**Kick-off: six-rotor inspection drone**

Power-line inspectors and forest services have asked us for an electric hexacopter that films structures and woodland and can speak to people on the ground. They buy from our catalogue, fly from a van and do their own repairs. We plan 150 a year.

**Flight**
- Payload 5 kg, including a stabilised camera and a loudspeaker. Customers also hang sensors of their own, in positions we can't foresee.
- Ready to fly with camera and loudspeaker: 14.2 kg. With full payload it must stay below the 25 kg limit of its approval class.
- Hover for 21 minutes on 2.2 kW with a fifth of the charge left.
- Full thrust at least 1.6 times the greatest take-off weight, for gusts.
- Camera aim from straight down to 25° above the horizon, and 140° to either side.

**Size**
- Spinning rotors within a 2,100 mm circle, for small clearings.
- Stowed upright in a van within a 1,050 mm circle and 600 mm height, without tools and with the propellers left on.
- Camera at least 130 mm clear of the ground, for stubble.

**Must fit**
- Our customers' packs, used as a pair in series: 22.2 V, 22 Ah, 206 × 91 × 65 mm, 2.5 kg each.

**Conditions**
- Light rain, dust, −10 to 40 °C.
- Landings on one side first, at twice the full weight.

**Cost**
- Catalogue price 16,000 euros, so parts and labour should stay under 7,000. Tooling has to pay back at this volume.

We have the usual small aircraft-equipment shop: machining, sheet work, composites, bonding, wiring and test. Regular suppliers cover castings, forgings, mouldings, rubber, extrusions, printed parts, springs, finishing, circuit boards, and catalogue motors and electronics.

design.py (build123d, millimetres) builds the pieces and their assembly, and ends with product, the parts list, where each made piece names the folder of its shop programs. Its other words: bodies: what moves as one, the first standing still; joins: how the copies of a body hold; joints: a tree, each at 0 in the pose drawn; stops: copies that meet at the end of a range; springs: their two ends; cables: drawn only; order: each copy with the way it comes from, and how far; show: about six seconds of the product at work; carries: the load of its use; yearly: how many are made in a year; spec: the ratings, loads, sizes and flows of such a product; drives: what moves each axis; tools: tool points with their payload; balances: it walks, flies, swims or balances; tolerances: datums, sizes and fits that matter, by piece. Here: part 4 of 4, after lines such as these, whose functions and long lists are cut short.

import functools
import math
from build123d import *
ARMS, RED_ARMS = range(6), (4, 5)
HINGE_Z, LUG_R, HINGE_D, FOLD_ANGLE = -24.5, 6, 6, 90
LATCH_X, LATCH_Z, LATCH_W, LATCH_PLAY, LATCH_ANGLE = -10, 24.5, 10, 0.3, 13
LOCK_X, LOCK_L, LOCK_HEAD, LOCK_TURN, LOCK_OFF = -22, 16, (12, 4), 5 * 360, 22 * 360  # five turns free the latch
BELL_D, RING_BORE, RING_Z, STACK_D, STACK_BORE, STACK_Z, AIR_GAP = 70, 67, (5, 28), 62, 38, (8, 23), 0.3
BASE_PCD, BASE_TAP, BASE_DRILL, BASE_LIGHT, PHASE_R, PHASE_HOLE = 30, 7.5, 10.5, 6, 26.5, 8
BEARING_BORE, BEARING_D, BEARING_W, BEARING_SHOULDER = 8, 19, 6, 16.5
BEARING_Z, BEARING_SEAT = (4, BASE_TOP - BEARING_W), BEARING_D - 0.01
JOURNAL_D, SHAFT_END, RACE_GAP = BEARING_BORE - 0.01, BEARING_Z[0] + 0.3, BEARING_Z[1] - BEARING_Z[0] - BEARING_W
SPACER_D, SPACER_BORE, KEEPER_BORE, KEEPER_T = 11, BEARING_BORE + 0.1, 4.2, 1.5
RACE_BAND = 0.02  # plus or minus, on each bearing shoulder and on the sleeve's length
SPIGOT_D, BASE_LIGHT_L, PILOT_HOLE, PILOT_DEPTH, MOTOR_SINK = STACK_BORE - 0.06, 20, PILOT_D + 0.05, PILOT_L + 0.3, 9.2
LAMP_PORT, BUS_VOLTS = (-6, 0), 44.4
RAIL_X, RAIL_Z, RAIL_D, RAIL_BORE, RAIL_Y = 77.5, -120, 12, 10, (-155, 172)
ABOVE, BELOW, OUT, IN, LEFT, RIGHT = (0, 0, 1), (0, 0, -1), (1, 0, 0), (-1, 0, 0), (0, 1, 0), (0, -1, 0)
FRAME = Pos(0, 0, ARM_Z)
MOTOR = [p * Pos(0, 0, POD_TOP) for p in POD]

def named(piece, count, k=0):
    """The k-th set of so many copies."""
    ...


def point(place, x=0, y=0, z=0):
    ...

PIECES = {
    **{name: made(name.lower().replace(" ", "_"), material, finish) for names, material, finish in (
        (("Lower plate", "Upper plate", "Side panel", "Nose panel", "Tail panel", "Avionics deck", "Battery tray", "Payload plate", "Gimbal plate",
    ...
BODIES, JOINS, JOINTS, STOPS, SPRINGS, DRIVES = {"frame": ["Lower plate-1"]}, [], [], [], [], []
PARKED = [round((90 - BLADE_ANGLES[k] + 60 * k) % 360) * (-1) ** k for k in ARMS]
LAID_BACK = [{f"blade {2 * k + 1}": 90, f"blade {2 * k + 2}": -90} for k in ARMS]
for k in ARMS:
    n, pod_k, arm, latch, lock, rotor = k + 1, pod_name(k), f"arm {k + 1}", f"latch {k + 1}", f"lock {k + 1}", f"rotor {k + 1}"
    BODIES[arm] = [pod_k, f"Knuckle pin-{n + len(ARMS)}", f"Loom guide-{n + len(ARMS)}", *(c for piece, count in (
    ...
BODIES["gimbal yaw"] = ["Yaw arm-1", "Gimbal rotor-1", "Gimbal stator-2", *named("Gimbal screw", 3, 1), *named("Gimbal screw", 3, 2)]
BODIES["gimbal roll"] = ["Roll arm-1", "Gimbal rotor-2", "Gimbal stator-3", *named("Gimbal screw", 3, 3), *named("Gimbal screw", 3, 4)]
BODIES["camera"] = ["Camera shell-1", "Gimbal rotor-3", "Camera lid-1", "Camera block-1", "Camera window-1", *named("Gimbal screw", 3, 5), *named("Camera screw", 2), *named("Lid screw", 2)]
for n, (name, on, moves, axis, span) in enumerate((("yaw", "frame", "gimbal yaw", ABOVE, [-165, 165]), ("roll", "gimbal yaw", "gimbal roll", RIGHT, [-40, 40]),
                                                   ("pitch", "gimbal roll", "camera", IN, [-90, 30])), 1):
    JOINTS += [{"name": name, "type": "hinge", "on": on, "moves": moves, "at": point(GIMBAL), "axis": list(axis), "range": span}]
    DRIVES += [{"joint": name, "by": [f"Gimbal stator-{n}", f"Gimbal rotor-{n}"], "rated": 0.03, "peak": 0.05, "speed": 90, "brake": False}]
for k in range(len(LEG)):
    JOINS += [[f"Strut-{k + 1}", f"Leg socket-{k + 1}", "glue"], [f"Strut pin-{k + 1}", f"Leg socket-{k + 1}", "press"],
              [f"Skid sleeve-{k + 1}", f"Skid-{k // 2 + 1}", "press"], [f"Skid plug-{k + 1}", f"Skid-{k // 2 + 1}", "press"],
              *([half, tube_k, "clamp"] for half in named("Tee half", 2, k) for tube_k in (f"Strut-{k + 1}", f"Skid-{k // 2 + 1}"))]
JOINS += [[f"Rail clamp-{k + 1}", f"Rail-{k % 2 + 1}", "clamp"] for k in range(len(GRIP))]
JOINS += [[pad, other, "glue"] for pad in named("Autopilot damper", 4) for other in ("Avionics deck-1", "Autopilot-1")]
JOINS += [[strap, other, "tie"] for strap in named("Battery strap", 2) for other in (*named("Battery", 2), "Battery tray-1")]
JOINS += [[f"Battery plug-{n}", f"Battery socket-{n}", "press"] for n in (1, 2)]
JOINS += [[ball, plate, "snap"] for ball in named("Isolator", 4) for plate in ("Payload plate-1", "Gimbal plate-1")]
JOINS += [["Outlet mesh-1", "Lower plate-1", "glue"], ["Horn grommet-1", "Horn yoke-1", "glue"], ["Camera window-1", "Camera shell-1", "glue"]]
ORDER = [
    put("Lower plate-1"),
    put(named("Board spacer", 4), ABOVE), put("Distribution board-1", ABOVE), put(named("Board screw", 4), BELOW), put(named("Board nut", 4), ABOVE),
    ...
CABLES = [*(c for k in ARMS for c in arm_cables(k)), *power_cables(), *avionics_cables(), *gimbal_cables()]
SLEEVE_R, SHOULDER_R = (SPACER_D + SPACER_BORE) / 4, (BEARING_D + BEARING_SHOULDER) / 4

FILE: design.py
TOLERANCES = {
    "Bearing sleeve": {"general": "ISO 2768-mK", "datums": [[SLEEVE_R, 0, 0], [SPACER_BORE / 2, 0, RACE_GAP / 2]],
                       "features": [{"at": [SLEEVE_R, 0, RACE_GAP], "place": RACE_BAND}]},
    "Motor base": {"general": "ISO 2768-mK", "datums": [[0, PHASE_R, 0], [SPIGOT_D / 2, 0, sum(STACK_Z) / 2]],
                   "features": [{"at": [SHOULDER_R, 0, z], "place": RACE_BAND} for z in (BEARING_Z[0] + BEARING_W, BEARING_Z[1])]},
}

SHOW = [{"move": {**{f"rotor {k + 1}": 720 * step + PARKED[k] for k in ARMS}, **aim}, "seconds": 1, "steady": True}
        for step, aim in enumerate(({"pitch": -60}, {"yaw": 90, "roll": 20}, {"yaw": -90, "roll": -20}, {"yaw": 0, "roll": 0, "pitch": 0}), 1)]
STOWING = [({**{f"lock {k + 1}": LOCK_TURN for k in ARMS}, **{name: angle for pair in LAID_BACK for name, angle in pair.items()}}, 0.6),
           ({f"latch {k + 1}": LATCH_ANGLE for k in ARMS}, 0.2), ({f"fold {k + 1}": FOLD_ANGLE for k in ARMS}, 0.9)]
SHOW += [{"move": move, "seconds": seconds} for move, seconds in STOWING]
SHOW += [{"move": dict.fromkeys(move, 0), "seconds": seconds} for move, seconds in STOWING[::-1]]

product = {
    "name": "Hexacopter inspection drone",
    "yearly": 150,
    "pieces": PIECES,
    "bodies": BODIES,
    "joins": JOINS,
    "joints": JOINTS,
    "stops": STOPS,
    "springs": SPRINGS,
    "drives": DRIVES,
    "balances": True,
    # The payload hangs on both rails, and the camera and loudspeaker are part of it
    "tools": [{"on": "Rail-1", "at": point(FRAME, 0, 0, RAIL_Z), "payload_kg": 5}],
    "carries": [{"on": named("Rail", 2), "newtons": 49}],
    "cables": CABLES,
    "tolerances": TOLERANCES,
    "order": ORDER,
    "show": SHOW,
    "spec": {"grams": 14200, "volts": BUS_VOLTS, "watts": 2200, "run_hours": 0.35,
             "loads": [{"on": "Motor base-1", "newtons": 61, "way": list(ABOVE), "at": point(MOTOR[0])}]},
}
